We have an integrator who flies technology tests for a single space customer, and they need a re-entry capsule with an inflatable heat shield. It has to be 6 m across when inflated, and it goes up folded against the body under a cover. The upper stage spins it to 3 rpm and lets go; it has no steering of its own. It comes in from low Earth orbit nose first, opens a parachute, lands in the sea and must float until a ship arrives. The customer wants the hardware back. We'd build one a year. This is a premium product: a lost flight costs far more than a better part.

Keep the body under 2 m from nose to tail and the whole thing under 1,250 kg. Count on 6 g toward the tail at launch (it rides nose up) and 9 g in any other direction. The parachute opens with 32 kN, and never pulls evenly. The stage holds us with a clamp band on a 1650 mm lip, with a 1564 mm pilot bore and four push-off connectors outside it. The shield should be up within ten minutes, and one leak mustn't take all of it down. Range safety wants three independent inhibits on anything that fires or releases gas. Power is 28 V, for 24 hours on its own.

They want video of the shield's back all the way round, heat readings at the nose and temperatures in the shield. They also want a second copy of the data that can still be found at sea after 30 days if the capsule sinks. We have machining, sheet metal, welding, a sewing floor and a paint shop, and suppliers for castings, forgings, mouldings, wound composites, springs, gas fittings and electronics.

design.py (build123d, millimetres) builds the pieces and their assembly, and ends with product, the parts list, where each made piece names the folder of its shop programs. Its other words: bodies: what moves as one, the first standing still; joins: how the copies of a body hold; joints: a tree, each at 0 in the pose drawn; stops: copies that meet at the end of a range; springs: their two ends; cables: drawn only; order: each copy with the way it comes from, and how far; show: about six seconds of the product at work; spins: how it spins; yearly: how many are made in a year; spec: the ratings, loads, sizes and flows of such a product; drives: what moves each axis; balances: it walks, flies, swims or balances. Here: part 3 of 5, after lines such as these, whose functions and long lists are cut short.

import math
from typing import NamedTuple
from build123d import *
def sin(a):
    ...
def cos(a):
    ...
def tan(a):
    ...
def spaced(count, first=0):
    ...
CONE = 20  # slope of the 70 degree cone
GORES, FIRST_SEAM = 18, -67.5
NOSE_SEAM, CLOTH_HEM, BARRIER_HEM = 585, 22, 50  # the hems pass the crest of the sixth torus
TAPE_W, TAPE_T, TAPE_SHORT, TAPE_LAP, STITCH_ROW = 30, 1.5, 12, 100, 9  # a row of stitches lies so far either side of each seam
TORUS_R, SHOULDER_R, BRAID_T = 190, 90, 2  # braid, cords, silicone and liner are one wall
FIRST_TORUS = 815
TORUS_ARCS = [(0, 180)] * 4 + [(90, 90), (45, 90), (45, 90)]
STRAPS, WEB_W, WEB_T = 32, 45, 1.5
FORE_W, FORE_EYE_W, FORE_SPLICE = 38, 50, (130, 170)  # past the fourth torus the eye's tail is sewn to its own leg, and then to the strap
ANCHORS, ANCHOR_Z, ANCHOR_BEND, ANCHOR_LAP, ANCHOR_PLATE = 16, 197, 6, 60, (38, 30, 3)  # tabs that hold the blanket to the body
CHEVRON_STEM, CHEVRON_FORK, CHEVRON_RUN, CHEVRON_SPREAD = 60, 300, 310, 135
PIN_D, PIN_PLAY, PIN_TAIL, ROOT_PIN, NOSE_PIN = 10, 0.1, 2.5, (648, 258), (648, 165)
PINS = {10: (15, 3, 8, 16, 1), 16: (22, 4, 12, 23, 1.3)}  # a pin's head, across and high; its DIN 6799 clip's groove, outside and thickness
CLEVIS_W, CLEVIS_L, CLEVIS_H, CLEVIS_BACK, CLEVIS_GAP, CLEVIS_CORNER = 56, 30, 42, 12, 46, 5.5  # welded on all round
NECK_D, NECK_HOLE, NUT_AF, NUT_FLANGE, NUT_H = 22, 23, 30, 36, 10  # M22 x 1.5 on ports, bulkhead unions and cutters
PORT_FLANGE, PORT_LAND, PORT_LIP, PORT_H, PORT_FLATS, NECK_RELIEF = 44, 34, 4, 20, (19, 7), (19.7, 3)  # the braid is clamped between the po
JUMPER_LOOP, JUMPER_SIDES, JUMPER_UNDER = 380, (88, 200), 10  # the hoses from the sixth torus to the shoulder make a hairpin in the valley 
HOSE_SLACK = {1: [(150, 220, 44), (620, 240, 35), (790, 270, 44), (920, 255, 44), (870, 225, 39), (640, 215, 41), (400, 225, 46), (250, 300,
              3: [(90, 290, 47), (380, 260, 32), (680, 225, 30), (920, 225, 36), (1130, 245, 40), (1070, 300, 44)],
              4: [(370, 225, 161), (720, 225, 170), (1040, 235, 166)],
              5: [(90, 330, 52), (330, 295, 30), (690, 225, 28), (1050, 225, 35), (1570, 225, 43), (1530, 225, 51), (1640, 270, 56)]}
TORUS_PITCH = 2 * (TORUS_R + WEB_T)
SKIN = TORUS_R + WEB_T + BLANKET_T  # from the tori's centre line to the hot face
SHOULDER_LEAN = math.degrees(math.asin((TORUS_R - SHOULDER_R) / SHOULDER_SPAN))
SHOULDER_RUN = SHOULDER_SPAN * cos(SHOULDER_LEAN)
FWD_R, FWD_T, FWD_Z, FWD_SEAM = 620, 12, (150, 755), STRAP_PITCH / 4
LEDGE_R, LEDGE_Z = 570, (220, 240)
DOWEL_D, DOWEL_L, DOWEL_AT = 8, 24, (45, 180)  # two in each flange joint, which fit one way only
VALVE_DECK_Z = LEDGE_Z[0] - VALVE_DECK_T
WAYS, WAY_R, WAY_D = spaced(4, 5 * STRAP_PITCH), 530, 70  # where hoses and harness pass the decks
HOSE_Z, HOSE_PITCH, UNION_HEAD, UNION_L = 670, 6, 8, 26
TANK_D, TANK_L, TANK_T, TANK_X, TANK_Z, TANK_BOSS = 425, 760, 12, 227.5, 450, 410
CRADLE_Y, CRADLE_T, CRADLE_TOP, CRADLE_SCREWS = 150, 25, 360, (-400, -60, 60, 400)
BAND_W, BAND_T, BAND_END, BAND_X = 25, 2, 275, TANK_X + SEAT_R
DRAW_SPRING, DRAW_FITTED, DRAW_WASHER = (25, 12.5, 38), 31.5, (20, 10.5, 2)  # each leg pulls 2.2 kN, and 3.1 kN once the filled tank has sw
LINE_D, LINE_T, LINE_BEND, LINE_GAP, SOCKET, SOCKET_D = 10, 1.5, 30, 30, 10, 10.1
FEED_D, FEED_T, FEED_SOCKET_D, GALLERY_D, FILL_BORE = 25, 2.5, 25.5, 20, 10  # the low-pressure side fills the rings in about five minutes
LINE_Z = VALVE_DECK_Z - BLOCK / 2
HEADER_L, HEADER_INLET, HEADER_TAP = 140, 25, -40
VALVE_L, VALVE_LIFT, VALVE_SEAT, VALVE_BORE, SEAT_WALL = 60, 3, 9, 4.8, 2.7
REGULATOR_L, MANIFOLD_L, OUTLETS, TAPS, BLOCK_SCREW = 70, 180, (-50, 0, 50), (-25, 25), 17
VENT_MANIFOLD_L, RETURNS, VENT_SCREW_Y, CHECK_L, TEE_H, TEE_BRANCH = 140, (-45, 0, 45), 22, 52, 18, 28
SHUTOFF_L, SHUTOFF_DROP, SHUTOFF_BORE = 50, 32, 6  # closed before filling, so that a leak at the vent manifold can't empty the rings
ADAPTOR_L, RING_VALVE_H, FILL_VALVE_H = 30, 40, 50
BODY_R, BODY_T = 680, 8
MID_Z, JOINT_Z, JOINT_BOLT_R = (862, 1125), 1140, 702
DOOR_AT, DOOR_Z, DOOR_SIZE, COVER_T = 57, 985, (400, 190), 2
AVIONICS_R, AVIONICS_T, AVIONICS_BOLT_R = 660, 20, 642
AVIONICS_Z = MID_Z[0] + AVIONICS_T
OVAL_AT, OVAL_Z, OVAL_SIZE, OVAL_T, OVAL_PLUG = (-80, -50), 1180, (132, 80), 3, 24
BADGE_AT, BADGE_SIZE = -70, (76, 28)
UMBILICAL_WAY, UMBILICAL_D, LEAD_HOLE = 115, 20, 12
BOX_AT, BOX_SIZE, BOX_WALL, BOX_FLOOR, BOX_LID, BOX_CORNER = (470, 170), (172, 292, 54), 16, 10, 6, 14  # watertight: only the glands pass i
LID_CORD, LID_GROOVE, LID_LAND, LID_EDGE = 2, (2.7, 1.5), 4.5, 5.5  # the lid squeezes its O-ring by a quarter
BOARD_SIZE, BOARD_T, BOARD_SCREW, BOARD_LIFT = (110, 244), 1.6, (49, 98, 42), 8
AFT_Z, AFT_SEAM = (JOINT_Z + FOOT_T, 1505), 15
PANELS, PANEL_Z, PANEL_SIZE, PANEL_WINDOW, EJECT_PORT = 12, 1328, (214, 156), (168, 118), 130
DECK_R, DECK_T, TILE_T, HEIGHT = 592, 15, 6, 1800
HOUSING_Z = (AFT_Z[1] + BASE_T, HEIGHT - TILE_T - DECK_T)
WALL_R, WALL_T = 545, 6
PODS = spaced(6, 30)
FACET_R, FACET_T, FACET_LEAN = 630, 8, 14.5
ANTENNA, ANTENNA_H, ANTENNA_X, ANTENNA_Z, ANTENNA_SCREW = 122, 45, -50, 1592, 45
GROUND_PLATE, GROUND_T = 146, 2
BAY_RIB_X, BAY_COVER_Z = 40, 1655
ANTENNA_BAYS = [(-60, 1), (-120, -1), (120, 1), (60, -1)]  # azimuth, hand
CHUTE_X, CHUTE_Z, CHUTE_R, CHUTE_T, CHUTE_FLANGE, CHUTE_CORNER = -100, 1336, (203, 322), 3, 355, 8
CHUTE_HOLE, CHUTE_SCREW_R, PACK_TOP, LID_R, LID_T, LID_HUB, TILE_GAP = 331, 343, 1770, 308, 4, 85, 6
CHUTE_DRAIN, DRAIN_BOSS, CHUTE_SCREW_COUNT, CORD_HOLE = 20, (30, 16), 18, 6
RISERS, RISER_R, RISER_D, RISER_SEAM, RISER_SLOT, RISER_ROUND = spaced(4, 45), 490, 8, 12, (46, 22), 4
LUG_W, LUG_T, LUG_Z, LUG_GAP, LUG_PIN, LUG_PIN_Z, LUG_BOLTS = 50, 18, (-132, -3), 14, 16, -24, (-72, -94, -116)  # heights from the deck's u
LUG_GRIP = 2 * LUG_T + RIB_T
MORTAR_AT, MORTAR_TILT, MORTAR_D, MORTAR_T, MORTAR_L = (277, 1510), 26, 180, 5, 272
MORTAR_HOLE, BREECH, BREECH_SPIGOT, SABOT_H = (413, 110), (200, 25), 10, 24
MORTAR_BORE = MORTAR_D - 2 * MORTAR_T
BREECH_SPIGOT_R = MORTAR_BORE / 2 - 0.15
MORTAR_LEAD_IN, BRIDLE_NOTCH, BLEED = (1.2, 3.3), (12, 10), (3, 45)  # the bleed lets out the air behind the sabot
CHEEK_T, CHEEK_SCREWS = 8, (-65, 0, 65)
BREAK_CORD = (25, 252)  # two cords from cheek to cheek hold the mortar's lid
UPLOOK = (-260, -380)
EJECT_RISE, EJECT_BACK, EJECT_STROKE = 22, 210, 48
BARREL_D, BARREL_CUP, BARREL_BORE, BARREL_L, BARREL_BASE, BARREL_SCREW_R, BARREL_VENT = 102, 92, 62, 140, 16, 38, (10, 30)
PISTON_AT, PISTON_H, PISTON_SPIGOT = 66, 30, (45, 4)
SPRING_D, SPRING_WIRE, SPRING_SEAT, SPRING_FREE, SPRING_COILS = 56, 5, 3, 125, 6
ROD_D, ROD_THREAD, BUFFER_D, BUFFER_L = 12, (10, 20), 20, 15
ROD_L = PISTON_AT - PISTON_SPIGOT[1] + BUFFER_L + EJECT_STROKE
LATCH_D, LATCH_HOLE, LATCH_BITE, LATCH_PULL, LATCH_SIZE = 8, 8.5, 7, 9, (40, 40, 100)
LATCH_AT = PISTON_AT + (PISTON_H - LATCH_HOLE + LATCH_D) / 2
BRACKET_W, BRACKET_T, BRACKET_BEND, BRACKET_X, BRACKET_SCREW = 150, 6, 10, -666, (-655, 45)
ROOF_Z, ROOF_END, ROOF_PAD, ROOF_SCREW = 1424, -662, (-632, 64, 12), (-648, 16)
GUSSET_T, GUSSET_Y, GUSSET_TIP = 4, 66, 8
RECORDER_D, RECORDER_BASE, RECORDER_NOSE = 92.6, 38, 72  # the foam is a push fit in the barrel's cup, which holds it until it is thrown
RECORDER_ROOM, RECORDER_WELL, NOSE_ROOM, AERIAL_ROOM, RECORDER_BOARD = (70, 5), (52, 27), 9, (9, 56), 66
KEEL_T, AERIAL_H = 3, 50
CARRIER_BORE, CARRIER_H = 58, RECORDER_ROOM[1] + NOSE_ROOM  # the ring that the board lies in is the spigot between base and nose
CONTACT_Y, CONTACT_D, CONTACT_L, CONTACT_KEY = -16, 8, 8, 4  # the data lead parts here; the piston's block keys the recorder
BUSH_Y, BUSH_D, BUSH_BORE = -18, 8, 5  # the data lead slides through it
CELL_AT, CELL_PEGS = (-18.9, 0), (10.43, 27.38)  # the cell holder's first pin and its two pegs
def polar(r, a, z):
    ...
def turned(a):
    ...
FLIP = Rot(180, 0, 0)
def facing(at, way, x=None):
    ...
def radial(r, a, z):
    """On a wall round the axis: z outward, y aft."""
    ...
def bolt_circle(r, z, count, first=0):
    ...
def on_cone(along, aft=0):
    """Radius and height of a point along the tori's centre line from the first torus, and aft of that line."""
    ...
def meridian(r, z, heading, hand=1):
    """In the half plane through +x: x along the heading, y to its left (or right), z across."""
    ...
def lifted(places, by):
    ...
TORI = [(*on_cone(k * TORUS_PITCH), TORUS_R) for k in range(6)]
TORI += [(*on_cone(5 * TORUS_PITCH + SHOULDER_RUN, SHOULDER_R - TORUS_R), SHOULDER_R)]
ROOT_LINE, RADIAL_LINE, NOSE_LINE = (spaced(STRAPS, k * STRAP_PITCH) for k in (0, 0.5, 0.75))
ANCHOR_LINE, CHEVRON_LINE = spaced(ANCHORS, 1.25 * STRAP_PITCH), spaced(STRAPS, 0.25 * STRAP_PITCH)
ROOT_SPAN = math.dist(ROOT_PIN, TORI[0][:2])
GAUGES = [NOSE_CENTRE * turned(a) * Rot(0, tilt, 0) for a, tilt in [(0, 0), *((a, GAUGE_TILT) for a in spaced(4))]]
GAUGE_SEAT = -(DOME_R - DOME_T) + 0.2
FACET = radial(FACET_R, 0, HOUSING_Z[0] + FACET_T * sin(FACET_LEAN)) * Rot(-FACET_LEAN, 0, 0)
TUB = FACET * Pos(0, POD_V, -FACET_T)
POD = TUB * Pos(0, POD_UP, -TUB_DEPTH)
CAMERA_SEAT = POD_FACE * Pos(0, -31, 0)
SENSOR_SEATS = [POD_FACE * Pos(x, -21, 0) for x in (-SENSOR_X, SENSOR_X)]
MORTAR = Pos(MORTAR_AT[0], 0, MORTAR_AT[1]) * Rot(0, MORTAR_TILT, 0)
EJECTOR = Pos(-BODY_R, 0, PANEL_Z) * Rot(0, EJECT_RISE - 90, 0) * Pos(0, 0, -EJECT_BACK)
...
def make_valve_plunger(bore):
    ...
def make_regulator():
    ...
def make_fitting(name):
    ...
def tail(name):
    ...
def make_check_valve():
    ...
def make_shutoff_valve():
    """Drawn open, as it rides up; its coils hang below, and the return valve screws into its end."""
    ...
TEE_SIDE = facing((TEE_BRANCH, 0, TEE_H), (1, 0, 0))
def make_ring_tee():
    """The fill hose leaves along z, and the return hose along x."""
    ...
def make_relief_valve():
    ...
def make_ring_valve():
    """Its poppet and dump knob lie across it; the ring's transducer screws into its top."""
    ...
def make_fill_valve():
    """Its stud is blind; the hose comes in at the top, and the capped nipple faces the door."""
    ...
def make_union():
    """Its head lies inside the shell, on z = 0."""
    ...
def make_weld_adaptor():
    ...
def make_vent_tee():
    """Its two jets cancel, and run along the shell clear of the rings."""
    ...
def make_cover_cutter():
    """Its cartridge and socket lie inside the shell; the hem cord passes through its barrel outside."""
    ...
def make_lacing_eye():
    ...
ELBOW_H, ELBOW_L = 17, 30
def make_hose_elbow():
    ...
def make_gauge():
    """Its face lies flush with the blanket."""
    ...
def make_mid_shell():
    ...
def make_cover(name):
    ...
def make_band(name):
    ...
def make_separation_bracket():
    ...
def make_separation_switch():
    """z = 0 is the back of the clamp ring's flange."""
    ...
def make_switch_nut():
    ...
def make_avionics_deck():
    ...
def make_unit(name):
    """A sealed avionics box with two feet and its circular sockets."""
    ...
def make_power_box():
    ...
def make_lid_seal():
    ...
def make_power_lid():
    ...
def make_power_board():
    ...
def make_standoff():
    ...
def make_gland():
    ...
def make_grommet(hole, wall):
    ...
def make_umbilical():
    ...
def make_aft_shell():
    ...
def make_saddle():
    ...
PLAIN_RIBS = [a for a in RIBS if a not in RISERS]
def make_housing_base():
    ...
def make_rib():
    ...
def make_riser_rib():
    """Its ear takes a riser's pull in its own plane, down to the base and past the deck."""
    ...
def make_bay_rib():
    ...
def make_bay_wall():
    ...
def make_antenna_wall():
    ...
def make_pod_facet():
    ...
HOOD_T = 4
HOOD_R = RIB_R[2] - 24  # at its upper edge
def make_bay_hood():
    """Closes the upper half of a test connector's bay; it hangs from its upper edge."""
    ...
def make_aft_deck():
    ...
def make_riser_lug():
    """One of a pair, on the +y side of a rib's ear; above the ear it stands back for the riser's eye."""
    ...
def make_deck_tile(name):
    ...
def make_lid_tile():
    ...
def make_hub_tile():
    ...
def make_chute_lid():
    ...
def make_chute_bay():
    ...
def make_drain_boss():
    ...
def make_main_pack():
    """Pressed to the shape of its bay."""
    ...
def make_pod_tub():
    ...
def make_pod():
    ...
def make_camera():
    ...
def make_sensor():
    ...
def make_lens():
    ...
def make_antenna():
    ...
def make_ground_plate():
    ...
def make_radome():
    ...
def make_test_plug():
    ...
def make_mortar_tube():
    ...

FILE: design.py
def breech_holes():
    return [tapped([Pos(0, 0, BREECH_SPIGOT)], 20, BREECH[1] + BREECH_SPIGOT, pitch=1.5), tapped(lifted(CHEEK_BOLTS, -CHEEK_T), 8, 20, True),
            Holes([Pos(BLEED[1], 0, -BREECH[1]) * FLIP], BLEED[0], BREECH[1] + BREECH_SPIGOT)]


def make_breech():
    with BuildPart() as breech:
        Box(BREECH[0], BREECH[0], BREECH[1], align=DOWN)
        Cylinder(BREECH_SPIGOT_R, BREECH_SPIGOT, align=UP)
        drill(breech_holes())
    return breech.part


def make_cartridge():
    with BuildPart() as cartridge:
        Cylinder(10, 22, align=DOWN)
        with BuildSketch():
            RegularPolygon(15, 6, major_radius=False)
        extrude(amount=14)
        Cylinder(12, 40, align=UP)
        Cylinder(6, 52, align=UP)
    return cartridge.part


SEAL_D, SEAL_CORD, SEAL_GROOVE = 164, 4, 5.4
SABOT_R = MORTAR_BORE / 2 - 0.4  # room for the tube's shrinking at its weld
SABOT_SECTION = [(0, 0), (SABOT_R - 1, 0), (SABOT_R, 1), (SABOT_R, (SABOT_H - SEAL_GROOVE) / 2), (SEAL_D / 2, (SABOT_H - SEAL_GROOVE) / 2), (SEAL_D / 2, (SABOT_H + SEAL_GROOVE) / 2),
                 (SABOT_R, (SABOT_H + SEAL_GROOVE) / 2), (SABOT_R, SABOT_H - 1), (SABOT_R - 1, SABOT_H), (0, SABOT_H)]
PILOT_L = MORTAR_L - BREECH_SPIGOT - 2 * SABOT_H


def make_sabot():
    return revolved(SABOT_SECTION)


def bridle_notch():
    """Open to the rim, so that lid and bag fly clear of the bridle and strip off the canopy's crown."""
    wide, deep = BRIDLE_NOTCH
    with BuildSketch() as notch, Locations((-MORTAR_BORE / 2, 0)):
        SlotOverall(2 * deep, wide)
    return notch.sketch


def make_mortar_lid():
    with BuildPart() as lid:
        add(revolved(SABOT_SECTION[:3] + SABOT_SECTION[7:]))
        extrude(bridle_notch(), SABOT_H, mode=Mode.SUBTRACT)
    return lid.part


def make_seal():
    with BuildPart() as seal:
        Torus((SEAL_D + SEAL_CORD) / 2, SEAL_CORD / 2)
    return seal.part


def make_pilot_pack():
    """The bag's mouth lies on the sabot; the bridle is stowed in it, and leaves up the bag's side."""
    with BuildPart() as pack:
        Cylinder(SABOT_R - 1, PILOT_L, align=UP)
        extrude(bridle_notch(), PILOT_L, mode=Mode.SUBTRACT)
    return pack.part


def make_mortar_cheek():
    """Drawn in the mortar's own side view: x across it, y along it; its top edge meets the deck."""
    half, low = BREECH[0] / 2 - 15, -BREECH[1] - 5
    top = lambda x: (HOUSING_Z[1] - MORTAR_AT[1] + x * sin(MORTAR_TILT)) / cos(MORTAR_TILT)
    with BuildPart() as cheek:
        with BuildSketch():
            Polygon((-half, low), (half, low), (half - 20, top(half - 20)), (-half - 40, top(-half - 40)), align=None)
            with Locations(*((x, -BREECH[1] / 2) for x in CHEEK_SCREWS), *((side * BREAK_CORD[0], BREAK_CORD[1]) for side in (-1, 1))):
                Circle(CLEARANCE[8] / 2, mode=Mode.SUBTRACT)
        extrude(amount=CHEEK_T / 2, both=True)
    return cheek.part


# ---------------------------------------------------------------- recorder and its ejector
BRACKET_TURN = 90 - EJECT_RISE
BRACKET_KNEE = EJECTOR.position.Z - AFT_Z[0] - BRACKET_T - BRACKET_BEND * (1 - cos(BRACKET_TURN))
BRACKET_RISE = BRACKET_KNEE / sin(BRACKET_TURN)
BRACKET_FOOT = EJECTOR.position.X - BRACKET_RISE * cos(BRACKET_TURN) - BRACKET_BEND * sin(BRACKET_TURN) - BRACKET_X
BRACKET_TOP = (ROOF_Z - EJECTOR.position.Z - BRACKET_BEND * (1 + cos(BRACKET_TURN))) / sin(BRACKET_TURN)
ROOF_START = EJECTOR.position.X + BRACKET_TOP * cos(BRACKET_TURN) - BRACKET_BEND * sin(BRACKET_TURN)
BRACKET_PATH = [BRACKET_FOOT, (BRACKET_TURN, BRACKET_BEND), BRACKET_RISE + BRACKET_TOP, (180 - BRACKET_TURN, BRACKET_BEND), ROOF_START - ROOF_END]
BRACKET = meridian(BRACKET_X, AFT_Z[0], 0)
ROOF_TAPER = (ROOF_START - ROOF_END - 40, ROOF_PAD[0] - ROOF_END)  # from the roof's end: it narrows to its pad, and lets a driver past to the foot's screws


def bracket_holes():
    own = lambda places: [BRACKET.inverse() * p for p in places]
    return [clear(own(BRACKET_SCREWS + ROOF_SCREWS), 8, BRACKET_T), clear(own([EJECTOR * p for p in BARREL_SCREWS + LATCH_SCREWS]), 5, BRACKET_T), Holes(own([EJECTOR]), BUFFER_D + 2, BRACKET_T),
            Holes(own([EJECTOR * Pos(0, BUSH_Y, 0)]), BUSH_D + 0.5, BRACKET_T)]


def roof_offcuts(end, way):
    """What is cut from both sides of a strip that runs to its end in that way along x."""
    corner = [(ROOF_TAPER[0], BRACKET_W / 2), (ROOF_TAPER[1], ROOF_PAD[1] / 2), (0, ROOF_PAD[1] / 2), (0, BRACKET_W / 2)]
    return [flat_outline(*((end - way * x, side * y) for x, y in corner)) for side in (-1, 1)]


def make_ejector_bracket():
    roof = Plane.XZ.offset(AFT_Z[0] - ROOF_Z)
    with BuildPart() as bracket:
        add(bent(BRACKET_PATH, BRACKET_T, BRACKET_W))
        for offcut in roof_offcuts(ROOF_END - BRACKET_X, -1):
            extrude(roof * offcut, 2 * BRACKET_T, both=True, mode=Mode.SUBTRACT)
        drill(bracket_holes())
    return bracket.part


def make_ejector_gusset():
    """Drawn in the bracket's side view; its heel is cut back from the bend."""
    toe, heel = Vector(GUSSET_TIP, BRACKET_T), Vector(BRACKET_FOOT, BRACKET_T)
    knee = heel + Vector(sin(BRACKET_TURN), 1 - cos(BRACKET_TURN)) * BRACKET_BEND
    top = knee + polar(BRACKET_RISE + BRACKET_TOP - GUSSET_TIP, BRACKET_TURN, 0)
    outline = [toe, heel, knee, top, top + polar(GUSSET_TIP, BRACKET_TURN + 90, 0), toe + Vector(0, GUSSET_TIP)]
    return plate(flat_outline(*outline), GUSSET_T, z=-GUSSET_T / 2)


def roof_pad_holes():
    return [tapped(lifted(ROOF_SCREWS, -BRACKET_T), 8, ROOF_PAD[2])]


def make_roof_pad():
    edge, wide, t = ROOF_PAD
    with BuildSketch() as outline:
        with Locations((edge, 0)):
            RectangleRounded(BODY_R, wide, 6, align=(Align.MAX, Align.CENTER))
        Circle(WALL_IN, mode=Mode.INTERSECT)
    return plate(outline.sketch, t, roof_pad_holes(), ROOF_Z - t)


CUP_FLOOR = PISTON_AT + PISTON_H - 1
BARREL_SECTION = [(ROD_D / 2, 0), (BARREL_D / 2 - 1, 0), (BARREL_D / 2, 1), (BARREL_D / 2, BARREL_L - 1), (BARREL_D / 2 - 1, BARREL_L), (BARREL_CUP / 2 + 1, BARREL_L),
                  (BARREL_CUP / 2, BARREL_L - 1), (BARREL_CUP / 2, CUP_FLOOR), (BARREL_BORE / 2 + 1, CUP_FLOOR), (BARREL_BORE / 2, CUP_FLOOR - 1),
                  (BARREL_BORE / 2, BARREL_BASE), (SPRING_D / 2 + 1, BARREL_BASE), (SPRING_D / 2 + 1, BARREL_BASE - SPRING_SEAT),
                  (ROD_D / 2, BARREL_BASE - SPRING_SEAT)]


def barrel_holes():
    wall = (BARREL_D - BARREL_BORE) / 2
    return [tapped(lifted(BARREL_SCREWS, -BRACKET_T), 5, 12, True), Holes([facing((BARREL_D / 2, 0, LATCH_AT), (1, 0, 0))], LATCH_HOLE, wall),
            Holes([facing((-BARREL_D / 2, 0, BARREL_VENT[1]), (-1, 0, 0))], BARREL_VENT[0], wall), Holes([Pos(0, BUSH_Y, 0) * FLIP], BUSH_D, BARREL_BASE - SPRING_SEAT)]


def make_ejector_barrel():
    return revolved(BARREL_SECTION, holes=barrel_holes())


PISTON_R = BARREL_BORE / 2 - 0.15
PISTON_SECTION = [(ROD_THREAD[0] / 2, -PISTON_SPIGOT[1]), (PISTON_SPIGOT[0] / 2 - 1, -PISTON_SPIGOT[1]), (PISTON_SPIGOT[0] / 2, 1 - PISTON_SPIGOT[1]), (PISTON_SPIGOT[0] / 2, 0), (PISTON_R - 1, 0), (PISTON_R, 1),
                  (PISTON_R, PISTON_H - 1), (PISTON_R - 1, PISTON_H), (ROD_THREAD[0] / 2, PISTON_H)]


def piston_holes():
    return [Holes([Pos(0, CONTACT_Y, PISTON_H)], CONTACT_D, PISTON_H + PISTON_SPIGOT[1]),
            Holes([facing((PISTON_R, 0, PISTON_H / 2), (1, 0, 0))], LATCH_HOLE, LATCH_BITE + 2, blind=True)]


def make_ejector_piston():
    return revolved(PISTON_SECTION, holes=piston_holes())


def make_piston_contact():
    """The knurl is 0.1 over its hole; z = 0 is the piston's face."""
    r = CONTACT_D / 2
    return revolved([(0, -CONTACT_L), (r + 0.05, -CONTACT_L), (r + 0.05, 0), (r - 0.1, 0), (r - 0.1, CONTACT_KEY - 0.5), (r - 0.6, CONTACT_KEY), (0, CONTACT_KEY)])


def make_recorder_contact():
    return revolved(bar(0, CONTACT_D / 2 - 0.05, 0, RECORDER_BASE - CONTACT_KEY))


def make_lead_bush():
    """Its ribs are 0.1 over the hole."""
    r, length = BUSH_D / 2 + 0.05, BRACKET_T + BARREL_BASE - SPRING_SEAT
    return revolved([(BUSH_BORE / 2, -2), (r + 1.5, -2), (r + 1.5, 0), (r, 0), (r, length - 1), (r - 0.5, length), (BUSH_BORE / 2, length)])


def make_buffer():
    return revolved(bar(ROD_D / 2 + 0.25, BUFFER_D / 2, -BUFFER_L, 0))


def make_piston_rod():
    """Shoulder screw; its head stops the piston against the buffer."""
    with BuildPart() as rod:
        Cylinder(ROD_THREAD[0] / 2, ROD_THREAD[1], align=UP)
        Cylinder(ROD_D / 2 - 0.03, ROD_L, align=DOWN)
        with Locations((0, 0, -ROD_L)):
            Cylinder(9, 8, align=DOWN)
        with BuildSketch(Plane.XY.offset(-ROD_L - 8)):
            RegularPolygon(3, 6, major_radius=False)
        extrude(amount=5, mode=Mode.SUBTRACT)
    return rod.part


SPRING_FITTED = PISTON_AT - BARREL_BASE + SPRING_SEAT


def make_ejector_spring():
    return revolved(bar(SPRING_D / 2 - SPRING_WIRE, SPRING_D / 2, 0, SPRING_FITTED))


LATCH_TIP = BARREL_BORE / 2 - LATCH_BITE
LATCH_PIN_L = 55


def make_latch_body():
    with BuildPart() as body:
        Box(*LATCH_SIZE, align=UP)
        with Locations(facing((LATCH_SIZE[0] / 2, 0, 30), (1, 0, 0))):
            Cylinder(6, 12, align=UP)
        room = LATCH_TIP + LATCH_PIN_L + LATCH_PULL - LATCH.position.X + LATCH_SIZE[0] / 2
        drill([Holes([facing((-LATCH_SIZE[0] / 2, 0, LATCH_AT), (-1, 0, 0))], LATCH_D + 0.06, room, blind=True),
               Holes([Pos(0, y, 0) * FLIP for y in (-12, 12)], 5, 12, blind=True)])
    return body.part


def make_latch_pin():
    return revolved(bar(0, LATCH_D / 2, 0, LATCH_PIN_L))


def recorder_holes():
    return [Holes([Pos(0, CONTACT_Y, -RECORDER_BASE) * FLIP], CONTACT_D, RECORDER_BASE - RECORDER_WELL[1])]


def make_recorder_base():
    """The round end of the pear; z = 0 is its widest line."""
    with BuildPart() as base:
        Sphere(RECORDER_D / 2)
        Cylinder(RECORDER_D, RECORDER_BASE, align=DOWN, mode=Mode.INTERSECT)
        for d, deep in (RECORDER_ROOM, RECORDER_WELL):
            Cylinder(d / 2, deep, align=DOWN, mode=Mode.SUBTRACT)
        drill(recorder_holes())
    return base.part

def make_recorder_keel():
    """It rights the float, and keeps the aerial upright."""
    with BuildPart() as keel:
        Cylinder(RECORDER_WELL[0] / 2 - 0.5, KEEL_T, align=UP)
        with Locations((0, CONTACT_Y)):
            Hole(CONTACT_D / 2 + 1)
    return keel.part


RECORDER_NOSE_SECTION = [(0, AERIAL_ROOM[1]), (AERIAL_ROOM[0] / 2, AERIAL_ROOM[1]), (AERIAL_ROOM[0] / 2, NOSE_ROOM), (RECORDER_ROOM[0] / 2, NOSE_ROOM), (RECORDER_ROOM[0] / 2, 0),
                         (RECORDER_D / 2, 0), (RECORDER_D / 2, 6), (14, RECORDER_NOSE - 4), (8, RECORDER_NOSE), (0, RECORDER_NOSE)]


def make_recorder_nose():
    return revolved(RECORDER_NOSE_SECTION)


CARRIER_R = RECORDER_ROOM[0] / 2 - 0.1
CARRIER_SECTION = [(CARRIER_R, 0), (CARRIER_R, CARRIER_H), (RECORDER_BOARD / 2 + 0.15, CARRIER_H), (RECORDER_BOARD / 2 + 0.15, RECORDER_ROOM[1]),
                   (CARRIER_BORE / 2, RECORDER_ROOM[1]), (CARRIER_BORE / 2, 0)]


def make_board_carrier():
    return revolved(CARRIER_SECTION)


def make_recorder_board():
    with BuildPart() as board:
        Cylinder(RECORDER_BOARD / 2, BOARD_T, align=UP)
        with Locations(*((CELL_AT[0] + x, CELL_AT[1]) for x in CELL_PEGS)):
            Hole(1.6)
    return board.part


# ---------------------------------------------------------------- standard parts
HEADS = {"ISO4762": {4: (7, 4, 3), 5: (8.5, 5, 4), 6: (10, 6, 5), 8: (13, 8, 6), 10: (16, 10, 8)},
         "ISO7380": {3: (5.7, 1.65, 2), 4: (7.6, 2.2, 2.5), 5: (9.5, 2.75, 3), 6: (10.5, 3.3, 4), 8: (14, 4.4, 5)}}


def make_screw(standard, d, length):
    head, high, key = HEADS[standard][d]
    with BuildPart() as screw:
        Cylinder(d / 2, length, align=DOWN)
        if standard == "ISO4762":
            Cylinder(head / 2, high, align=UP)
        else:
            add(revolved([(0, 0), (head / 2, 0), (head / 2, 0.15 * high), (0.4 * head, 0.6 * high), (0.7 * key, high), (0, high)]))
        with BuildSketch(Plane.XY.offset(high)):
            RegularPolygon(key / 2, 6, major_radius=False)
        extrude(amount=-0.55 * high, mode=Mode.SUBTRACT)
    return screw.part


def make_lug_nut():
    with BuildPart() as nut:
        hexagon(13, 6.8)
        Hole(4)
    return nut.part


def make_dowel():
    r = DOWEL_D / 2
    return revolved([(0, 0), (r - 0.8, 0), (r, 0.8), (r, DOWEL_L - 0.8), (r - 0.8, DOWEL_L), (0, DOWEL_L)])


END_PLAY = 0.3


def make_clevis_pin(d, grip):
    """Its head bears on z = 0."""
    head, high, groove, _, t = PINS[d]
    r, near, far = (d - PIN_PLAY) / 2, grip + END_PLAY, grip + END_PLAY + t + 0.05
    return revolved([(0, -high), (head / 2, -high), (head / 2, 0), (r, 0), (r, near), (groove / 2, near), (groove / 2, far), (r, far),
                     (r, far + PIN_TAIL - 1), (r - 1, far + PIN_TAIL), (0, far + PIN_TAIL)])


def make_clip(d):
    """Open toward +x."""
    groove, outside, t = PINS[d][2:]
    with BuildPart() as clip:
        with BuildSketch():
            Circle(outside / 2)
            Circle(groove / 2, mode=Mode.SUBTRACT)
            Rectangle(outside, 0.84 * groove, align=(Align.MIN, Align.CENTER), mode=Mode.SUBTRACT)
        extrude(amount=t)
    return clip.part


# ---------------------------------------------------------------- where the copies stand
def round_about(angles, place=Location()):
    return [turned(a) * place for a in angles]


def torus_pair(k, first=0):
    return round_about((first, first + 180), Pos(0, 0, TORI[k][1]))


def root_loop_place():
    lean = math.degrees(math.asin((TORUS_R - PIN_D / 2) / ROOT_SPAN))
    heading = math.degrees(math.atan2(TORI[0][1] - ROOT_PIN[1], TORI[0][0] - ROOT_PIN[0])) - lean
    return meridian(*TORI[0][:2], heading) * Pos(-ROOT_LOOP[0], -TORUS_R - WEB_T, 0)


def on_stack(along, aft, hand=1):
    return meridian(*on_cone(along, aft), CONE if hand > 0 else CONE + 180, hand)


LOOP_OUT = TORUS_R + WEB_T
PAIR_LOOPS = [p for k in range(5) for p in round_about(ROOT_LINE if k % 2 else RADIAL_LINE, on_stack((k + 0.5) * TORUS_PITCH, -LOOP_OUT))]
SHOULDER_LOOPS = round_about(ROOT_LINE, on_stack(5 * TORUS_PITCH + SHOULDER_RUN / 2, -LOOP_OUT))
RADIAL_STRAPS = round_about(RADIAL_LINE, on_stack(CHEVRON_START + CHEVRON_STEM, LOOP_OUT, -1))
CHEVRONS = round_about(RADIAL_LINE, on_stack(CHEVRON_START, LOOP_OUT + WEB_T))
SEAMS = spaced(GORES, FIRST_SEAM)
FORE_STRAPS = round_about(NOSE_LINE, on_stack(3 * TORUS_PITCH - FORE_SPLICE[0], -TORUS_R, -1) * Rot(180, 0, 0))
FORE_EYES = round_about(NOSE_LINE, on_stack(3 * TORUS_PITCH - FORE_SPLICE[0], -LOOP_OUT))
CHEVRON_LOOPS = round_about(CHEVRON_LINE, on_stack(4 * TORUS_PITCH, 0))
ANCHOR_PINS, RISER_PINS = [p * CLEVIS_PIN for p in CLEVISES], [side * LUG_AXLE for side in LUG_SIDES]
ANCHOR_CLIPS, RISER_CLIPS = lifted(ANCHOR_PINS, CLEVIS_W + END_PLAY), lifted(RISER_PINS, LUG_GRIP + END_PLAY)
LUG_NUTS = [screw * FLIP * Pos(0, 0, LUG_GRIP) for screw in LUG_SCREWS]
GORE_PLACES = {layer: round_about(spaced(GORES, first_seam(layer) + 180 / GORES)) for layer in LAYERS}
SPLICES = [round_about(spaced(360 // span, first), Pos(0, 0, z)) for (first, span), (_, z, _) in zip(TORUS_ARCS, TORI)]
CREST = meridian(*TORI[5][:2], 180, -1)  # on the sixth torus: x inward, y aft
TABS = round_about(ROOT_LINE, CREST * Pos(CLOTH_HEM, SKIN, 0) * Rot(-90, 0, 0))
PORT_SEATS = [(k, half * seat) for k in range(7) for seat in port_seats(k) for half in torus_pair(k)]
TORUS_PORTS = [seat * Pos(0, 0, -0.8 * (k == 6)) for k, seat in PORT_SEATS]  # the flange flattens the slim shoulder torus
PORT_TOPS = lifted(TORUS_PORTS, PORT_H)
FILL_PORTS, RING_VALVES = PORT_TOPS[0:12:2], PORT_TOPS[1:12:2]
SENSE_PORTS = lifted(RING_VALVES, RING_VALVE_H)
FILL_HOLES = [HOSE_HOLES[3 * (1 - k % 2) + k // 2] for k in range(6)]
GROMMET_HOLES = HOSE_HOLES[6:] + HEM_HOLES[2:3]
BULKHEAD_HOLES = FILL_HOLES + HEM_HOLES[:1] + SPILL_HOLES + HEM_HOLES[1::2]
BULKHEAD_SEATS = [p * Pos(0, 0, -FWD_T - 0.2) * FLIP for p in BULKHEAD_HOLES]
UNIONS, CUTTERS = BULKHEAD_SEATS[:-2], BULKHEAD_SEATS[-2:]
UNION_INSIDES, UNION_OUTSIDES = lifted(UNIONS, UNION_HEAD), [p * Pos(0, 0, -UNION_L) * FLIP for p in UNIONS]
NECK_NUTS = [seat for _, seat in PORT_SEATS] + BULKHEAD_HOLES
DRAIN = Pos(CHUTE_X, 0, CHUTE_Z - CHUTE_T)
FILL_ELBOWS = [p * turned(90) for p in UNION_INSIDES[:6]]
SPILL_ELBOWS, DRAIN_ELBOW = [UNION_INSIDES[7], UNION_INSIDES[8] * turned(90)], DRAIN * turned(WAYS[0]) * FLIP * Pos(0, 0, DRAIN_BOSS[1])
ELBOWS = PORT_TOPS[12:] + FILL_ELBOWS + SPILL_ELBOWS + [DRAIN_ELBOW]
HOSE_ENDS = FILL_PORTS + UNION_OUTSIDES[:6]
ASCENT_END = ASCENT_VALVE * VALVE_OUTLET
VENT_ADAPTOR = VALVES[1] * sockets(VALVE_L)[1]
VENT_ENDS = [VENT_ADAPTOR * Pos(0, 0, LINE_GAP + ADAPTOR_L), UNION_INSIDES[6]]
CHARGING_ENDS = [HEADER * HEADER_SEATS[0], FILL * Pos(0, 0, FILL_VALVE_H)]
DOWELS = lifted(FLANGE_DOWELS + JOINT_DOWELS, -DOWEL_L / 2 - 1)
SHELF_SEATS = [shelf * SHELF_SEAT for shelf in SHELVES]

LINK_TUBES = [valve * sockets(VALVE_L + LINE_GAP)[end] for valve, end in ((VALVES[0], 0), (VALVES[0], 1), (VALVES[1], 0), (VALVES[2], 0))]
FEED_TUBES = [REGULATOR * sockets(REGULATOR_L + LINE_GAP)[1], ASCENT_VALVE * sockets(VALVE_L + LINE_GAP)[0]]
WAY_GROMMETS = [place for z in (LEDGE_Z[0], AVIONICS_Z) for place in bolt_circle(WAY_R, z, len(WAYS), WAYS[0])]
CHECK_VALVES, SHUTOFFS = [MANIFOLD * p for p in MANIFOLD_OUTLETS], [VENT_MANIFOLD * p for p in RETURN_PORTS]
RING_TEES, RETURN_VALVES = lifted(CHECK_VALVES, CHECK_L), lifted(SHUTOFFS, SHUTOFF_L)
DRAW_BLOCKS = [Pos(0, 0, BAND_END - VALVE_DECK_Z) * foot * turned(180 * (foot.position.X < 0)) for foot in BAND_FEET]
TRANSDUCERS = [HEADER * HEADER_SEATS[1], MANIFOLD * MANIFOLD_TAPS[1], *SENSE_PORTS]
TANKS = [facing((x, 0, TANK_Z), (0, -1, 0)) for x in (-TANK_X, TANK_X)]
TANK_LINES = [facing((s * TANK_X, SOCKET - TANK_BOSS, TANK_Z), Vector(0, -1, 0).cross(Vector(s * (HEADER_INLET - TANK_X), 0, LINE_Z - TANK_Z)), (0, -1, 0)) for s in (-1, 1)]
GAUGE_PLACES = lifted(GAUGES, GAUGE_SEAT)

PANEL_LINE = [a for a in spaced(PANELS) if a != 180]
WALL_MID = WALL_R - WALL_T / 2
HOOD = Rot(-FACET_LEAN, 0, 0) * Pos(0, 0, -HOOD_T / 2)
HOODS = [radial(HOOD_R, a, HOUSING_Z[1]) * HOOD * Rot(0, 90 - 90 * hand, 0) for a, hand in ANTENNA_BAYS]
CAMERAS = round_about(PODS, POD * CAMERA_SEAT) + [Pos(*UPLOOK, DECK_TOP)]
POD_SCREWS_AT = [turned(a) * TUB * p for a in PODS for p in POD_FEET]
CHUTE = Pos(CHUTE_X, 0, CHUTE_Z)
LID = Pos(CHUTE_X, 0, PACK_TOP)
TILE_Z = Pos(0, 0, HEIGHT - TILE_T / 2)
SABOTS = [MORTAR * Pos(0, 0, z) for z in (BREECH_SPIGOT, MORTAR_L - SABOT_H)]
CARTRIDGE = MORTAR * Pos(0, 0, -BREECH[1]) * FLIP
RECORDER = EJECTOR * Pos(0, 0, PISTON_AT + PISTON_H + RECORDER_BASE)
CONTACT = RECORDER * Pos(0, CONTACT_Y, -RECORDER_BASE)

# All screws are stainless and carry a locking patch
# name: standard, thread, length, places
SCREWS = {
    "Dome screw": ("ISO7380", 6, 25, DOME_SCREWS), "Gauge screw": ("ISO4762", 4, 12, GAUGE_SCREWS),
    "Valve deck screw": ("ISO4762", 8, 35, VALVE_DECK_SCREWS), "Cradle screw": ("ISO4762", 8, 35, CRADLE_SCREWS_AT + STOP_SCREWS_AT), "Band screw": ("ISO4762", 10, 90, BAND_SCREWS),
    "Block screw": ("ISO4762", 6, 30, BLOCK_SCREWS), "Flange screw": ("ISO4762", 8, 25, FLANGE_SCREWS), "Avionics screw": ("ISO4762", 8, 35, AVIONICS_SCREWS),
    "Unit screw": ("ISO4762", 6, 20, UNIT_SCREWS), "Box screw": ("ISO4762", 6, 20, [BOX * p for p in BOX_FEET]),
    "Board screw": ("ISO7380", 3, 6, [BOARD * p for p in lifted(BOARD_POSTS, BOARD_T)]), "Lid screw": ("ISO7380", 4, 16, [BOX * p for p in BOX_LID_SCREWS]),
    "Door screw": ("ISO7380", 4, 8, DOOR_SCREWS), "Ring screw": ("ISO7380", 4, 12, BAND_ROW), "Plate screw": ("ISO7380", 4, 8, OVAL_SCREWS),
    "Tag screw": ("ISO7380", 4, 6, BADGE_SCREWS), "Shelf screw": ("ISO4762", 4, 10, SHELF_SCREWS_AT), "Lug screw": ("ISO4762", 8, 55, LUG_SCREWS),
    "Joint screw": ("ISO4762", 8, 25, JOINT_SCREWS), "Panel screw": ("ISO7380", 4, 8, PANEL_SCREWS), "Skirt screw": ("ISO7380", 6, 16, SKIRT_SCREWS),
    "Saddle screw": ("ISO7380", 5, 16, SADDLE_SCREWS), "Frame screw": ("ISO7380", 5, 16, FRAME_SCREWS), "Pod screw": ("ISO4762", 6, 16, POD_SCREWS_AT),
    "Antenna screw": ("ISO4762", 5, 16, ANTENNA_SCREWS), "Plug screw": ("ISO4762", 4, 65, PLUG_SCREWS), "Bay screw": ("ISO7380", 6, 16, CHUTE_SCREWS),
    "Cheek screw": ("ISO4762", 8, 25, [MORTAR * p for p in CHEEK_BOLTS]), "Ejector screw": ("ISO4762", 5, 16, [EJECTOR * p for p in BARREL_SCREWS + LATCH_SCREWS]),
    "Bracket screw": ("ISO4762", 8, 16, BRACKET_SCREWS + ROOF_SCREWS)}


def each(places, piece):
    return [place * piece for place in places]


def screws(name):
    *size, places = SCREWS[name]
    return each(places, make_screw(*size))


if __name__ == "__main__":
    assembly = Compound(children=[
        *each(round_about((0, 180)), make_forward_shell()),  # Forward shell
        make_hoop("Deck ledge"),  # Deck ledge-1
        make_hoop("Forward flange"),  # Forward flange-1
        *each(GROMMET_HOLES, make_grommet(NECK_HOLE, FWD_T)),  # Hose grommet
        *each(UNIONS, make_union()),  # Bulkhead union
        UNION_OUTSIDES[6] * make_vent_tee(),  # Vent tee-1
        *each(CUTTERS, make_cover_cutter()),  # Cover cutter
        *each(EYES, make_lacing_eye()),  # Lacing eye
        *each(DOWELS, make_dowel()),  # Flange dowel
        *each(CLEVISES, make_clevis()),  # Clevis
        *each(ANCHOR_PINS, make_clevis_pin(PIN_D, CLEVIS_W)),  # Anchor pin
        *each(ANCHOR_CLIPS, make_clip(PIN_D)),  # Anchor clip
        make_nose_dome(),  # Nose dome-1
        *each(GAUGE_PLACES[:1], make_gauge()),  # Radiometer
        *each(GAUGE_PLACES[1:], make_gauge()),  # Flux gauge
        Pos(0, 0, VALVE_DECK_Z) * make_valve_deck(),  # Valve deck-1
        *each([meridian(0, LEDGE_Z[0], 0) * Pos(0, 0, y) for y in (CRADLE_Y, -CRADLE_Y)], make_cradle()),  # Cradle
        *each(TANKS, make_tank()),  # Tank
        *each(STOPS, make_tank_stop()),  # Tank stop
        *each([stop * Pos(0, TANK_Z - LEDGE_Z[0], 0) for stop in STOPS], make_stop_pad()),  # Stop pad
        *each([tank * Pos(0, 0, z) for tank in TANKS for z in (-CRADLE_Y, CRADLE_Y)], make_tank_liner()),  # Tank liner
        *each([meridian(-BAND_X, BAND_END, 90) * Pos(0, 0, y) for y in (CRADLE_Y, -CRADLE_Y)], make_tank_band()),  # Tank band
        *each(DRAW_BLOCKS, make_draw_block()),  # Draw block
        *each([foot * FLIP for foot in BAND_FEET], make_band_spring()),  # Band spring
        *each(lifted(BAND_SCREWS, -DRAW_WASHER[2]), make_band_washer()),  # Band washer
        *each(TANK_LINES, make_tank_line()),  # Tank line
        HEADER * make_header(),  # Header-1
        *each(LINK_TUBES, make_link_tube(LINE_D, LINE_T)),  # Link tube
        *each(FEED_TUBES, make_link_tube(FEED_D, FEED_T)),  # Feed tube
        *each(VALVES, make_valve_body()),  # Valve body
        *each(lifted(VALVES, -VALVE_SEAT), make_valve_plunger(VALVE_BORE)),  # Valve plunger
        ASCENT_VALVE * make_ascent_valve(),  # Ascent valve-1
        ASCENT_VALVE * Pos(0, 0, -VALVE_SEAT) * make_valve_plunger(FILL_BORE),  # Ascent plunger-1
        REGULATOR * make_regulator(),  # Regulator-1
        MANIFOLD * make_manifold(),  # Manifold-1
        *each(CHECK_VALVES, make_check_valve()),  # Check valve
        *each(RING_TEES, make_ring_tee()),  # Ring tee
        VENT_MANIFOLD * make_vent_manifold(),  # Vent manifold-1
        *each(SHUTOFFS, make_shutoff_valve()),  # Shutoff valve
        *each(RETURN_VALVES, make_fitting("Return valve")),  # Return valve
        MANIFOLD * MANIFOLD_TAPS[0] * make_relief_valve(),  # Relief valve-1
        *each(CHARGING_ENDS, make_fitting("Charging hose end")),  # Charging hose end
        VENT_ADAPTOR * make_weld_adaptor(),  # Vent adaptor-1
        *each(VENT_ENDS, make_fitting("Vent hose end")),  # Vent hose end
        FILL * make_fill_valve(),  # Fill valve-1
        *each(WAY_GROMMETS, make_grommet(WAY_D, AVIONICS_T)),  # Deck grommet
        *each(TRANSDUCERS, make_fitting("Transducer")),  # Transducer
        *each(torus_pair(0), make_torus(0)),  # Torus T1
        *each(torus_pair(1), make_torus(1)),  # Torus T2
        *each(torus_pair(2), make_torus(2)),  # Torus T3
        *each(torus_pair(3), make_torus(3)),  # Torus T4
        *each(torus_pair(4), make_torus(4)),  # Torus T5
        *each(torus_pair(4, 90), make_torus(4, ported=False)),  # Plain torus T5
        *each(torus_pair(5), make_torus(5)),  # Torus T6
        *each(torus_pair(5, 90), make_torus(5, ported=False)),  # Plain torus T6
        *each(torus_pair(6), make_torus(6)),  # Torus T7
        *each(torus_pair(6, 90), make_torus(6, ported=False)),  # Plain torus T7
        *each(SPLICES[0], make_splice_sleeve(0)),  # Splice sleeve T1
        *each(SPLICES[1], make_splice_sleeve(1)),  # Splice sleeve T2
        *each(SPLICES[2], make_splice_sleeve(2)),  # Splice sleeve T3
        *each(SPLICES[3], make_splice_sleeve(3)),  # Splice sleeve T4
        *each(SPLICES[4], make_splice_sleeve(4)),  # Splice sleeve T5
        *each(SPLICES[5], make_splice_sleeve(5)),  # Splice sleeve T6
        *each(SPLICES[6], make_splice_sleeve(6)),  # Splice sleeve T7
        *each(TORUS_PORTS, make_torus_port()),  # Torus port
        *each(NECK_NUTS, make_neck_nut()),  # Neck nut
        *each(RING_VALVES, make_ring_valve()),  # Ring valve
        *each(HOSE_ENDS + [ASCENT_END], make_fitting("Hose fitting")),  # Hose fitting
        *each(ELBOWS, make_hose_elbow()),  # Hose elbow
        *each(round_about(ROOT_LINE, root_loop_place()), make_root_loop()),  # Root loop
        *each(PAIR_LOOPS, make_pair_loop()),  # Pairing loop
        *each(SHOULDER_LOOPS, make_shoulder_loop()),  # Shoulder loop
        *each(RADIAL_STRAPS, make_radial_strap()),  # Radial strap
        *each(CHEVRONS, make_chevron()),  # Chevron strap
        *each(FORE_STRAPS, make_fore_strap()),  # Fore strap
        *each(FORE_EYES, make_fore_eye()),  # Fore eye
        *each(CHEVRON_LOOPS, make_chevron_loop()),  # Chevron loop
        *each(round_about(ANCHOR_LINE, meridian(FWD_R, ANCHOR_Z, -90)), make_blanket_anchor()),  # Blanket anchor
        *each(lifted(DOME_HOLES, WEB_T), make_anchor_plate()),  # Anchor plate
        *each(GORE_PLACES["barrier"], make_gore("barrier")),  # Barrier gore
        *each(GORE_PLACES["aerogel"], make_gore("aerogel")),  # Aerogel gore
        *each(GORE_PLACES["felt"], make_gore("felt")),  # Felt gore
        *each(GORE_PLACES["cloth"], make_gore("cloth")),  # Cloth gore
        make_nose_layer("barrier"),  # Nose barrier-1
        make_nose_layer("aerogel"),  # Nose aerogel-1
        make_nose_layer("felt"),  # Nose felt-1
        make_nose_layer("cloth"),  # Nose cloth-1
        make_nose_tape(),  # Nose tape-1
        *each(round_about(SEAMS, on_stack(TAPE_START, -SKIN - TAPE_T) * Rot(-90, 0, 0)), make_cone_tape()),  # Cone tape
        *each(round_about(SEAMS, on_stack(TAPE_START + CONE_TAPE, -SKIN - TAPE_T)), make_shoulder_tape()),  # Shoulder tape
        *each(TABS, make_edge_tab()),  # Edge tab
        make_hoop("Transition ring"),  # Transition ring-1
        *each(round_about((0, 180)), make_mid_shell()),  # Mid shell
        *each(round_about((DOOR_AT, DOOR_AT + 180), Pos(0, 0, DOOR_Z)), make_cover("Door")),  # Door
        make_hoop("Adapter ring"),  # Adapter ring-1
        make_band("Umbilical band"),  # Umbilical band-1
        *each(round_about((0, 180)), make_band("Plain band")),  # Plain band
        make_band("Bracket band"),  # Bracket band-1
        make_hoop("Clamp ring"),  # Clamp ring-1
        *each(round_about(OVAL_AT, Pos(0, 0, OVAL_Z)), make_cover("Oval plate")),  # Oval plate
        turned(BADGE_AT) * Pos(0, 0, OVAL_Z) * make_cover("Tag plate"),  # Tag plate-1
        *each(UMBILICALS[:2], make_umbilical()),  # Arming plug
        *each(UMBILICALS[2:3], make_umbilical()),  # Umbilical socket
        *each(UMBILICALS[3:], make_umbilical()),  # Battery plug
        *each(SHELVES, make_separation_bracket()),  # Separation bracket
        *each(SWITCHES, make_separation_switch()),  # Separation switch
        *each([p * FLIP for p in SWITCHES], make_switch_nut()),  # Switch nut
        *each(SHELF_SEATS, make_umbilical()),  # Separation connector
        Pos(0, 0, MID_Z[0]) * make_avionics_deck(),  # Avionics deck-1
        *each(unit_places("Battery"), make_unit("Battery")),  # Battery
        *each(unit_places("Flight computer"), make_unit("Flight computer")),  # Flight computer
        *each(unit_places("Data unit"), make_unit("Data unit")),  # Data unit
        *each(unit_places("Video unit"), make_unit("Video unit")),  # Video unit
        *each(unit_places("Beacon"), make_unit("Beacon")),  # Beacon
        *each(unit_places("Fixed recorder"), make_unit("Fixed recorder")),  # Fixed recorder
        *each(unit_places("Inertial unit"), make_unit("Inertial unit")),  # Inertial unit
        BOX * make_power_box(),  # Power box-1
        *each([BOX * p for p in lifted(BOARD_POSTS, BOX_FLOOR)], make_standoff()),  # Standoff
        BOARD * make_power_board(),  # Power board-1
        *each([BOX * p for p in GLANDS], make_gland()),  # Gland
        BOX * Pos(0, 0, BOX_SIZE[2] - LID_GROOVE[1] + LID_CORD / 2) * make_lid_seal(),  # Lid seal-1
        BOX * Pos(0, 0, BOX_SIZE[2]) * make_power_lid(),  # Power lid-1
        make_hoop("Foot ring"),  # Foot ring-1
        *each(round_about((0, 180)), make_aft_shell()),  # Aft shell

        *each(LEAD_HOLES + SHELF_HOLES, make_grommet(LEAD_HOLE, BODY_T)),  # Lead grommet
        *each(round_about(PANEL_LINE, Pos(0, 0, PANEL_Z)), make_cover("Access panel")),  # Access panel
        turned(180) * Pos(0, 0, PANEL_Z) * make_cover("Port panel"),  # Port panel-1
        *each(lifted(SADDLE_SCREWS, -BODY_T - 0.03), make_saddle()),  # Harness saddle
        BRACKET * make_ejector_bracket(),  # Ejector bracket-1
        *each([BRACKET * Pos(0, 0, y) for y in (-GUSSET_Y, GUSSET_Y)], make_ejector_gusset()),  # Ejector gusset
        make_roof_pad(),  # Roof pad-1
        EJECTOR * make_ejector_barrel(),  # Ejector barrel-1
        EJECTOR * Pos(0, 0, BARREL_BASE - SPRING_SEAT) * make_ejector_spring(),  # Ejector spring-1
        EJECTOR * Pos(0, 0, PISTON_AT) * make_ejector_piston(),  # Ejector piston-1
        EJECTOR * Pos(0, 0, PISTON_AT - PISTON_SPIGOT[1]) * make_piston_rod(),  # Piston rod-1
        EJECTOR * Pos(0, BUSH_Y, -BRACKET_T) * make_lead_bush(),  # Lead bush-1
        EJECTOR * make_buffer(),  # Ejector buffer-1
        EJECTOR * LATCH * make_latch_body(),  # Latch body-1
        EJECTOR * facing((LATCH_TIP, 0, LATCH_AT), (1, 0, 0)) * make_latch_pin(),  # Latch pin-1
        CONTACT * make_piston_contact(),  # Piston contact-1
        CONTACT * Pos(0, 0, CONTACT_KEY) * make_recorder_contact(),  # Recorder contact-1
        RECORDER * make_recorder_base(),  # Recorder base-1
        RECORDER * Pos(0, 0, -RECORDER_ROOM[1]) * make_board_carrier(),  # Board carrier-1
        RECORDER * Pos(0, 0, -RECORDER_WELL[1]) * make_recorder_keel(),  # Recorder keel-1
        RECORDER * make_recorder_board(),  # Recorder board-1
        RECORDER * make_recorder_nose(),  # Recorder nose-1
        make_hoop("Housing skirt"),  # Housing skirt-1
        Pos(0, 0, AFT_Z[1]) * make_housing_base(),  # Housing base-1
        *each(round_about(PLAIN_RIBS, meridian(0, HOUSING_Z[0], 0)), make_rib()),  # Rib
        *each(round_about(RISERS, meridian(0, HOUSING_Z[0], 0)), make_riser_rib()),  # Riser rib
        *each([radial(WALL_MID, a, HOUSING_Z[0]) for a in (0, 180)], make_bay_wall()),  # Bay wall
        *each([radial(WALL_MID, a, HOUSING_Z[0]) * Rot(0, 90 - 90 * hand, 0) for a, hand in ANTENNA_BAYS], make_antenna_wall()),  # Antenna wall
        *each([turned(a) * Pos(0, hand * BAY_RIB_X, 0) * meridian(0, HOUSING_Z[0], 0) for a, hand in ANTENNA_BAYS], make_bay_rib()),  # Bay rib
        *each(HOODS, make_bay_hood()),  # Bay hood
        *each(round_about(PODS, FACET), make_pod_facet()),  # Pod facet
        Pos(0, 0, HOUSING_Z[1]) * make_aft_deck(),  # Aft deck-1
        *each([side * turned(a) for side in LUG_SIDES for a in (0, 180)], make_riser_lug()),  # Riser lug
        *each(LUG_NUTS, make_lug_nut()),  # Lug nut
        *each(RISER_PINS, make_clevis_pin(LUG_PIN, LUG_GRIP)),  # Riser pin
        *each(RISER_CLIPS, make_clip(LUG_PIN)),  # Riser clip
        *each(round_about(PODS, TUB), make_pod_tub()),  # Pod tub
        *each(round_about(PODS, POD), make_pod()),  # Pod
        *each(CAMERAS, make_camera()),  # Camera
        *each(lifted(CAMERAS, 1), make_lens()),  # Camera lens
        *each(round_about(PODS, POD * SENSOR_SEATS[0]), make_sensor()),  # Infrared camera
        *each(round_about(PODS, POD * SENSOR_SEATS[1]), make_sensor()),  # Pod lamp
        *each(ANTENNAS, make_ground_plate()),  # Ground plate
        *each(lifted(ANTENNAS, GROUND_T), make_antenna()),  # Antenna
        *each(lifted(ANTENNAS, GROUND_T + ANTENNA_H), make_radome()),  # Radome
        *each(TEST_PLUGS, make_test_plug()),  # Test socket
        TILE_Z * make_deck_tile("Mortar tile"),  # Mortar tile-1
        TILE_Z * make_deck_tile("Camera tile"),  # Camera tile-1
        TILE_Z * make_deck_tile("Side tile"),  # Side tile-1
        TILE_Z * make_deck_tile("End tile"),  # End tile-1
        CHUTE * make_chute_bay(),  # Parachute bay-1
        DRAIN * make_drain_boss(),  # Drain boss-1
        CHUTE * make_main_pack(),  # Main parachute-1
        LID * make_chute_lid(),  # Parachute lid-1
        LID * Pos(0, 0, LID_T) * make_hub_tile(),  # Hub tile-1
        *each([LID * Pos(0, 0, LID_T) * turned(a) for a in spaced(6, 30)], make_lid_tile()),  # Lid tile
        *each([MORTAR * meridian(0, 0, 0) * Pos(0, 0, side * (BREECH[0] + CHEEK_T) / 2) for side in (1, -1)], make_mortar_cheek()),  # Mortar cheek
        MORTAR * make_breech(),  # Breech-1
        MORTAR * make_mortar_tube(),  # Mortar tube-1
        CARTRIDGE * make_cartridge(),  # Gas cartridge-1
        SABOTS[0] * make_sabot(),  # Sabot-1
        SABOTS[1] * make_mortar_lid(),  # Mortar lid-1
        SABOTS[0] * Pos(0, 0, SABOT_H / 2) * make_seal(),  # Mortar seal-1
        SABOTS[0] * Pos(0, 0, SABOT_H) * make_pilot_pack(),  # Pilot chute-1
        *screws("Dome screw"),  # Dome screw
        *screws("Gauge screw"),  # Gauge screw
        *screws("Valve deck screw"),  # Valve deck screw
        *screws("Cradle screw"),  # Cradle screw
        *screws("Band screw"),  # Band screw
        *screws("Block screw"),  # Block screw
        *screws("Flange screw"),  # Flange screw
        *screws("Avionics screw"),  # Avionics screw
        *screws("Unit screw"),  # Unit screw
        *screws("Box screw"),  # Box screw
        *screws("Board screw"),  # Board screw
        *screws("Lid screw"),  # Lid screw
        *screws("Door screw"),  # Door screw
        *screws("Ring screw"),  # Ring screw
        *screws("Plate screw"),  # Plate screw
        *screws("Tag screw"),  # Tag screw
        *screws("Shelf screw"),  # Shelf screw
        *screws("Lug screw"),  # Lug screw
        *screws("Joint screw"),  # Joint screw
        *screws("Panel screw"),  # Panel screw
        *screws("Skirt screw"),  # Skirt screw
        *screws("Saddle screw"),  # Saddle screw
        *screws("Frame screw"),  # Frame screw
        *screws("Pod screw"),  # Pod screw
        *screws("Antenna screw"),  # Antenna screw
        *screws("Plug screw"),  # Plug screw
        *screws("Bay screw"),  # Bay screw
        *screws("Cheek screw"),  # Cheek screw
        *screws("Ejector screw"),  # Ejector screw
        *screws("Bracket screw"),  # Bracket screw
    ])


# ---------------------------------------------------------------- hoses, cords and harness
def point(place, x=0, y=0, z=0):
    return (place * Pos(x, y, z)).position


def azimuth(p):
    return math.degrees(math.atan2(p.Y, p.X))


def leaving(place, z, run=30, x=0):
    """The end of a lead on a socket, and the straight length behind it."""
    return [point(place, x, 0, z), point(place, x, 0, z + run)]


def round_to(r, z, a0, a1):
    """The shorter way round the axis."""
    turn = (a1 - a0 + 180) % 360 - 180
    steps = int(abs(turn) / math.degrees(min(r / 4, 90) / r))
    return [polar(r, a0 + turn * k / steps, z) for k in range(steps + 1)] if steps else [polar(r, a0 + turn / 2, z)]


def lead(d, finish, route, bend=None, body="vehicle"):
    """A cable along straight runs, with its corners rounded."""
    ways = [(b - a).normalized() for a, b in zip(route, route[1:])]
    wanted = [0, *((bend or 4 * d) * tan(u.get_angle(v) / 2) for u, v in zip(ways, ways[1:])), 0]
    share = [min(1, 0.96 * (b - a).length / (s + t + 1e-9)) for a, b, s, t in zip(route, route[1:], wanted, wanted[1:])]
    through, least = [(route[0], ways[0])], 0.1 if bend and bend < 8 else 4
    for k in range(1, len(route) - 1):
        back = wanted[k] * min(share[k - 1:k + 1])
        through += [(route[k] - ways[k - 1] * back, ways[k - 1]), (route[k] + ways[k] * back, ways[k])] if back > least else [(route[k], (ways[k - 1] + ways[k]).normalized())]
    through.append((route[-1], ways[-1]))
    return {"d": d, "finish": finish, "through": [[body, [round(v, 2) for v in p], [round(v, 4) for v in w]] for p, w in through]}


def over_shield(way, hole, end, slack=()):
    """From a hole in the forward shell, slack over the straps, to an end on the shield."""
    a = way + hole * HOSE_PITCH
    reach = (math.hypot(end[-1].X, end[-1].Y) - FIRST_TORUS) / cos(CONE)
    if reach > 500 and not slack:
        slack = [(0.6 * reach, TORUS_R + 70, a + 10 * hole - 8)]
    return [polar(FWD_R + 110, a, HOSE_Z), *((turned(at) * on_stack(along, aft)).position for along, aft, at in slack), *end[::-1]]


def in_way(way, z, across, out=0):
    return polar(WAY_R + out, way, z) + polar(across, way + 90, 0)


def from_elbow(elbow, run):
    return [point(elbow, x, 0, ELBOW_H) for x in (ELBOW_L, ELBOW_L + run)]


def jumper(sixth, shoulder):
    """Past the shoulder's elbow, along the valley between the two rings, and back: 0.9 m of hose for ports 150 apart."""
    valley = meridian(*TORI[5][:2], CONE - 2 * SHOULDER_LEAN)
    at = lambda x, on: point(turned(azimuth(shoulder.position) + math.degrees(on / TORI[6][0])) * valley, x, TORUS_R - JUMPER_UNDER)
    near, far = JUMPER_SIDES
    hairpin = [at(far, 0), at(far, JUMPER_LOOP), at(near, JUMPER_LOOP), at(near, JUMPER_LOOP / 2)]
    return lead(16, HOSE, from_elbow(sixth, 22) + hairpin + from_elbow(shoulder, 40)[::-1], 52)


def hoses():
    """Fill, vent and drain hoses of 12.5 bore, return hoses and braided high-pressure hoses, all swaged to their ends; none passes a hole that its ends don't."""
    made = []
    for k, (port, elbow, outlet) in enumerate(zip(FILL_PORTS, FILL_ELBOWS, UNION_OUTSIDES)):
        way, hole, tee = WAYS[1 - k % 2], k // 2 - 1, RING_TEES[3 * (1 - k % 2) + (k // 2 if k % 2 else 2 - k // 2)]
        inside = [in_way(way, z, 18 * hole) for z in (160, 330)] + from_elbow(elbow, 120)[::-1]
        made.append(lead(16, HOSE, leaving(tee, tail("Hose fitting"), 70) + inside, 60))
        outside = over_shield(way, hole, leaving(port, tail("Hose fitting"), 100 if k in HOSE_SLACK else 150), HOSE_SLACK.get(k, ()))
        made.append(lead(16, HOSE, [point(outlet, z=tail("Hose fitting"))] + outside, 60 if k < 2 else 70))
    made += [jumper(*ends) for ends in zip(ELBOWS[:2], ELBOWS[2:4])]
    for k, tee in enumerate(RING_TEES):
        branch = leaving(tee * TEE_SIDE, 0, 56 - 12 * (k % 3))
        back = leaving(RETURN_VALVES[k + 2 - 2 * (k % 3)], tail("Return valve"), 60)
        made.append(lead(9, HOSE, branch + [Vector(back[1].X, back[1].Y, branch[1].Z)] + back[::-1], 28))
    rising = [in_way(WAYS[1], z, 0, 20) for z in (160, 270)] + [polar(560, WAYS[1] + 16, 380), polar(565, WAYS[1] + 36, 480)]
    made.append(lead(16, HOSE, leaving(ASCENT_END, tail("Hose fitting"), 70) + rising + from_elbow(SPILL_ELBOWS[1], 110)[::-1], 55))
    falling = [in_way(WAYS[0], z, -14) for z in (1200, 780)]
    made.append(lead(16, HOSE, from_elbow(DRAIN_ELBOW, 120) + falling + from_elbow(SPILL_ELBOWS[0], 50)[::-1], 60))
    valve, wall = (leaving(end, tail("Vent hose end"), 50) for end in VENT_ENDS)
    made.append(lead(9, STAINLESS_BRAID, valve + [in_way(WAYS[3], z, 8, 20) for z in (160, 560)] + wall[::-1]))
    header, filler = (leaving(end, tail("Charging hose end"), 70) for end in CHARGING_ENDS)
    return made + [lead(9, STAINLESS_BRAID, header + [in_way(WAYS[2], z, 0, 22) for z in (160, filler[1].Z)] + filler[::-1])]
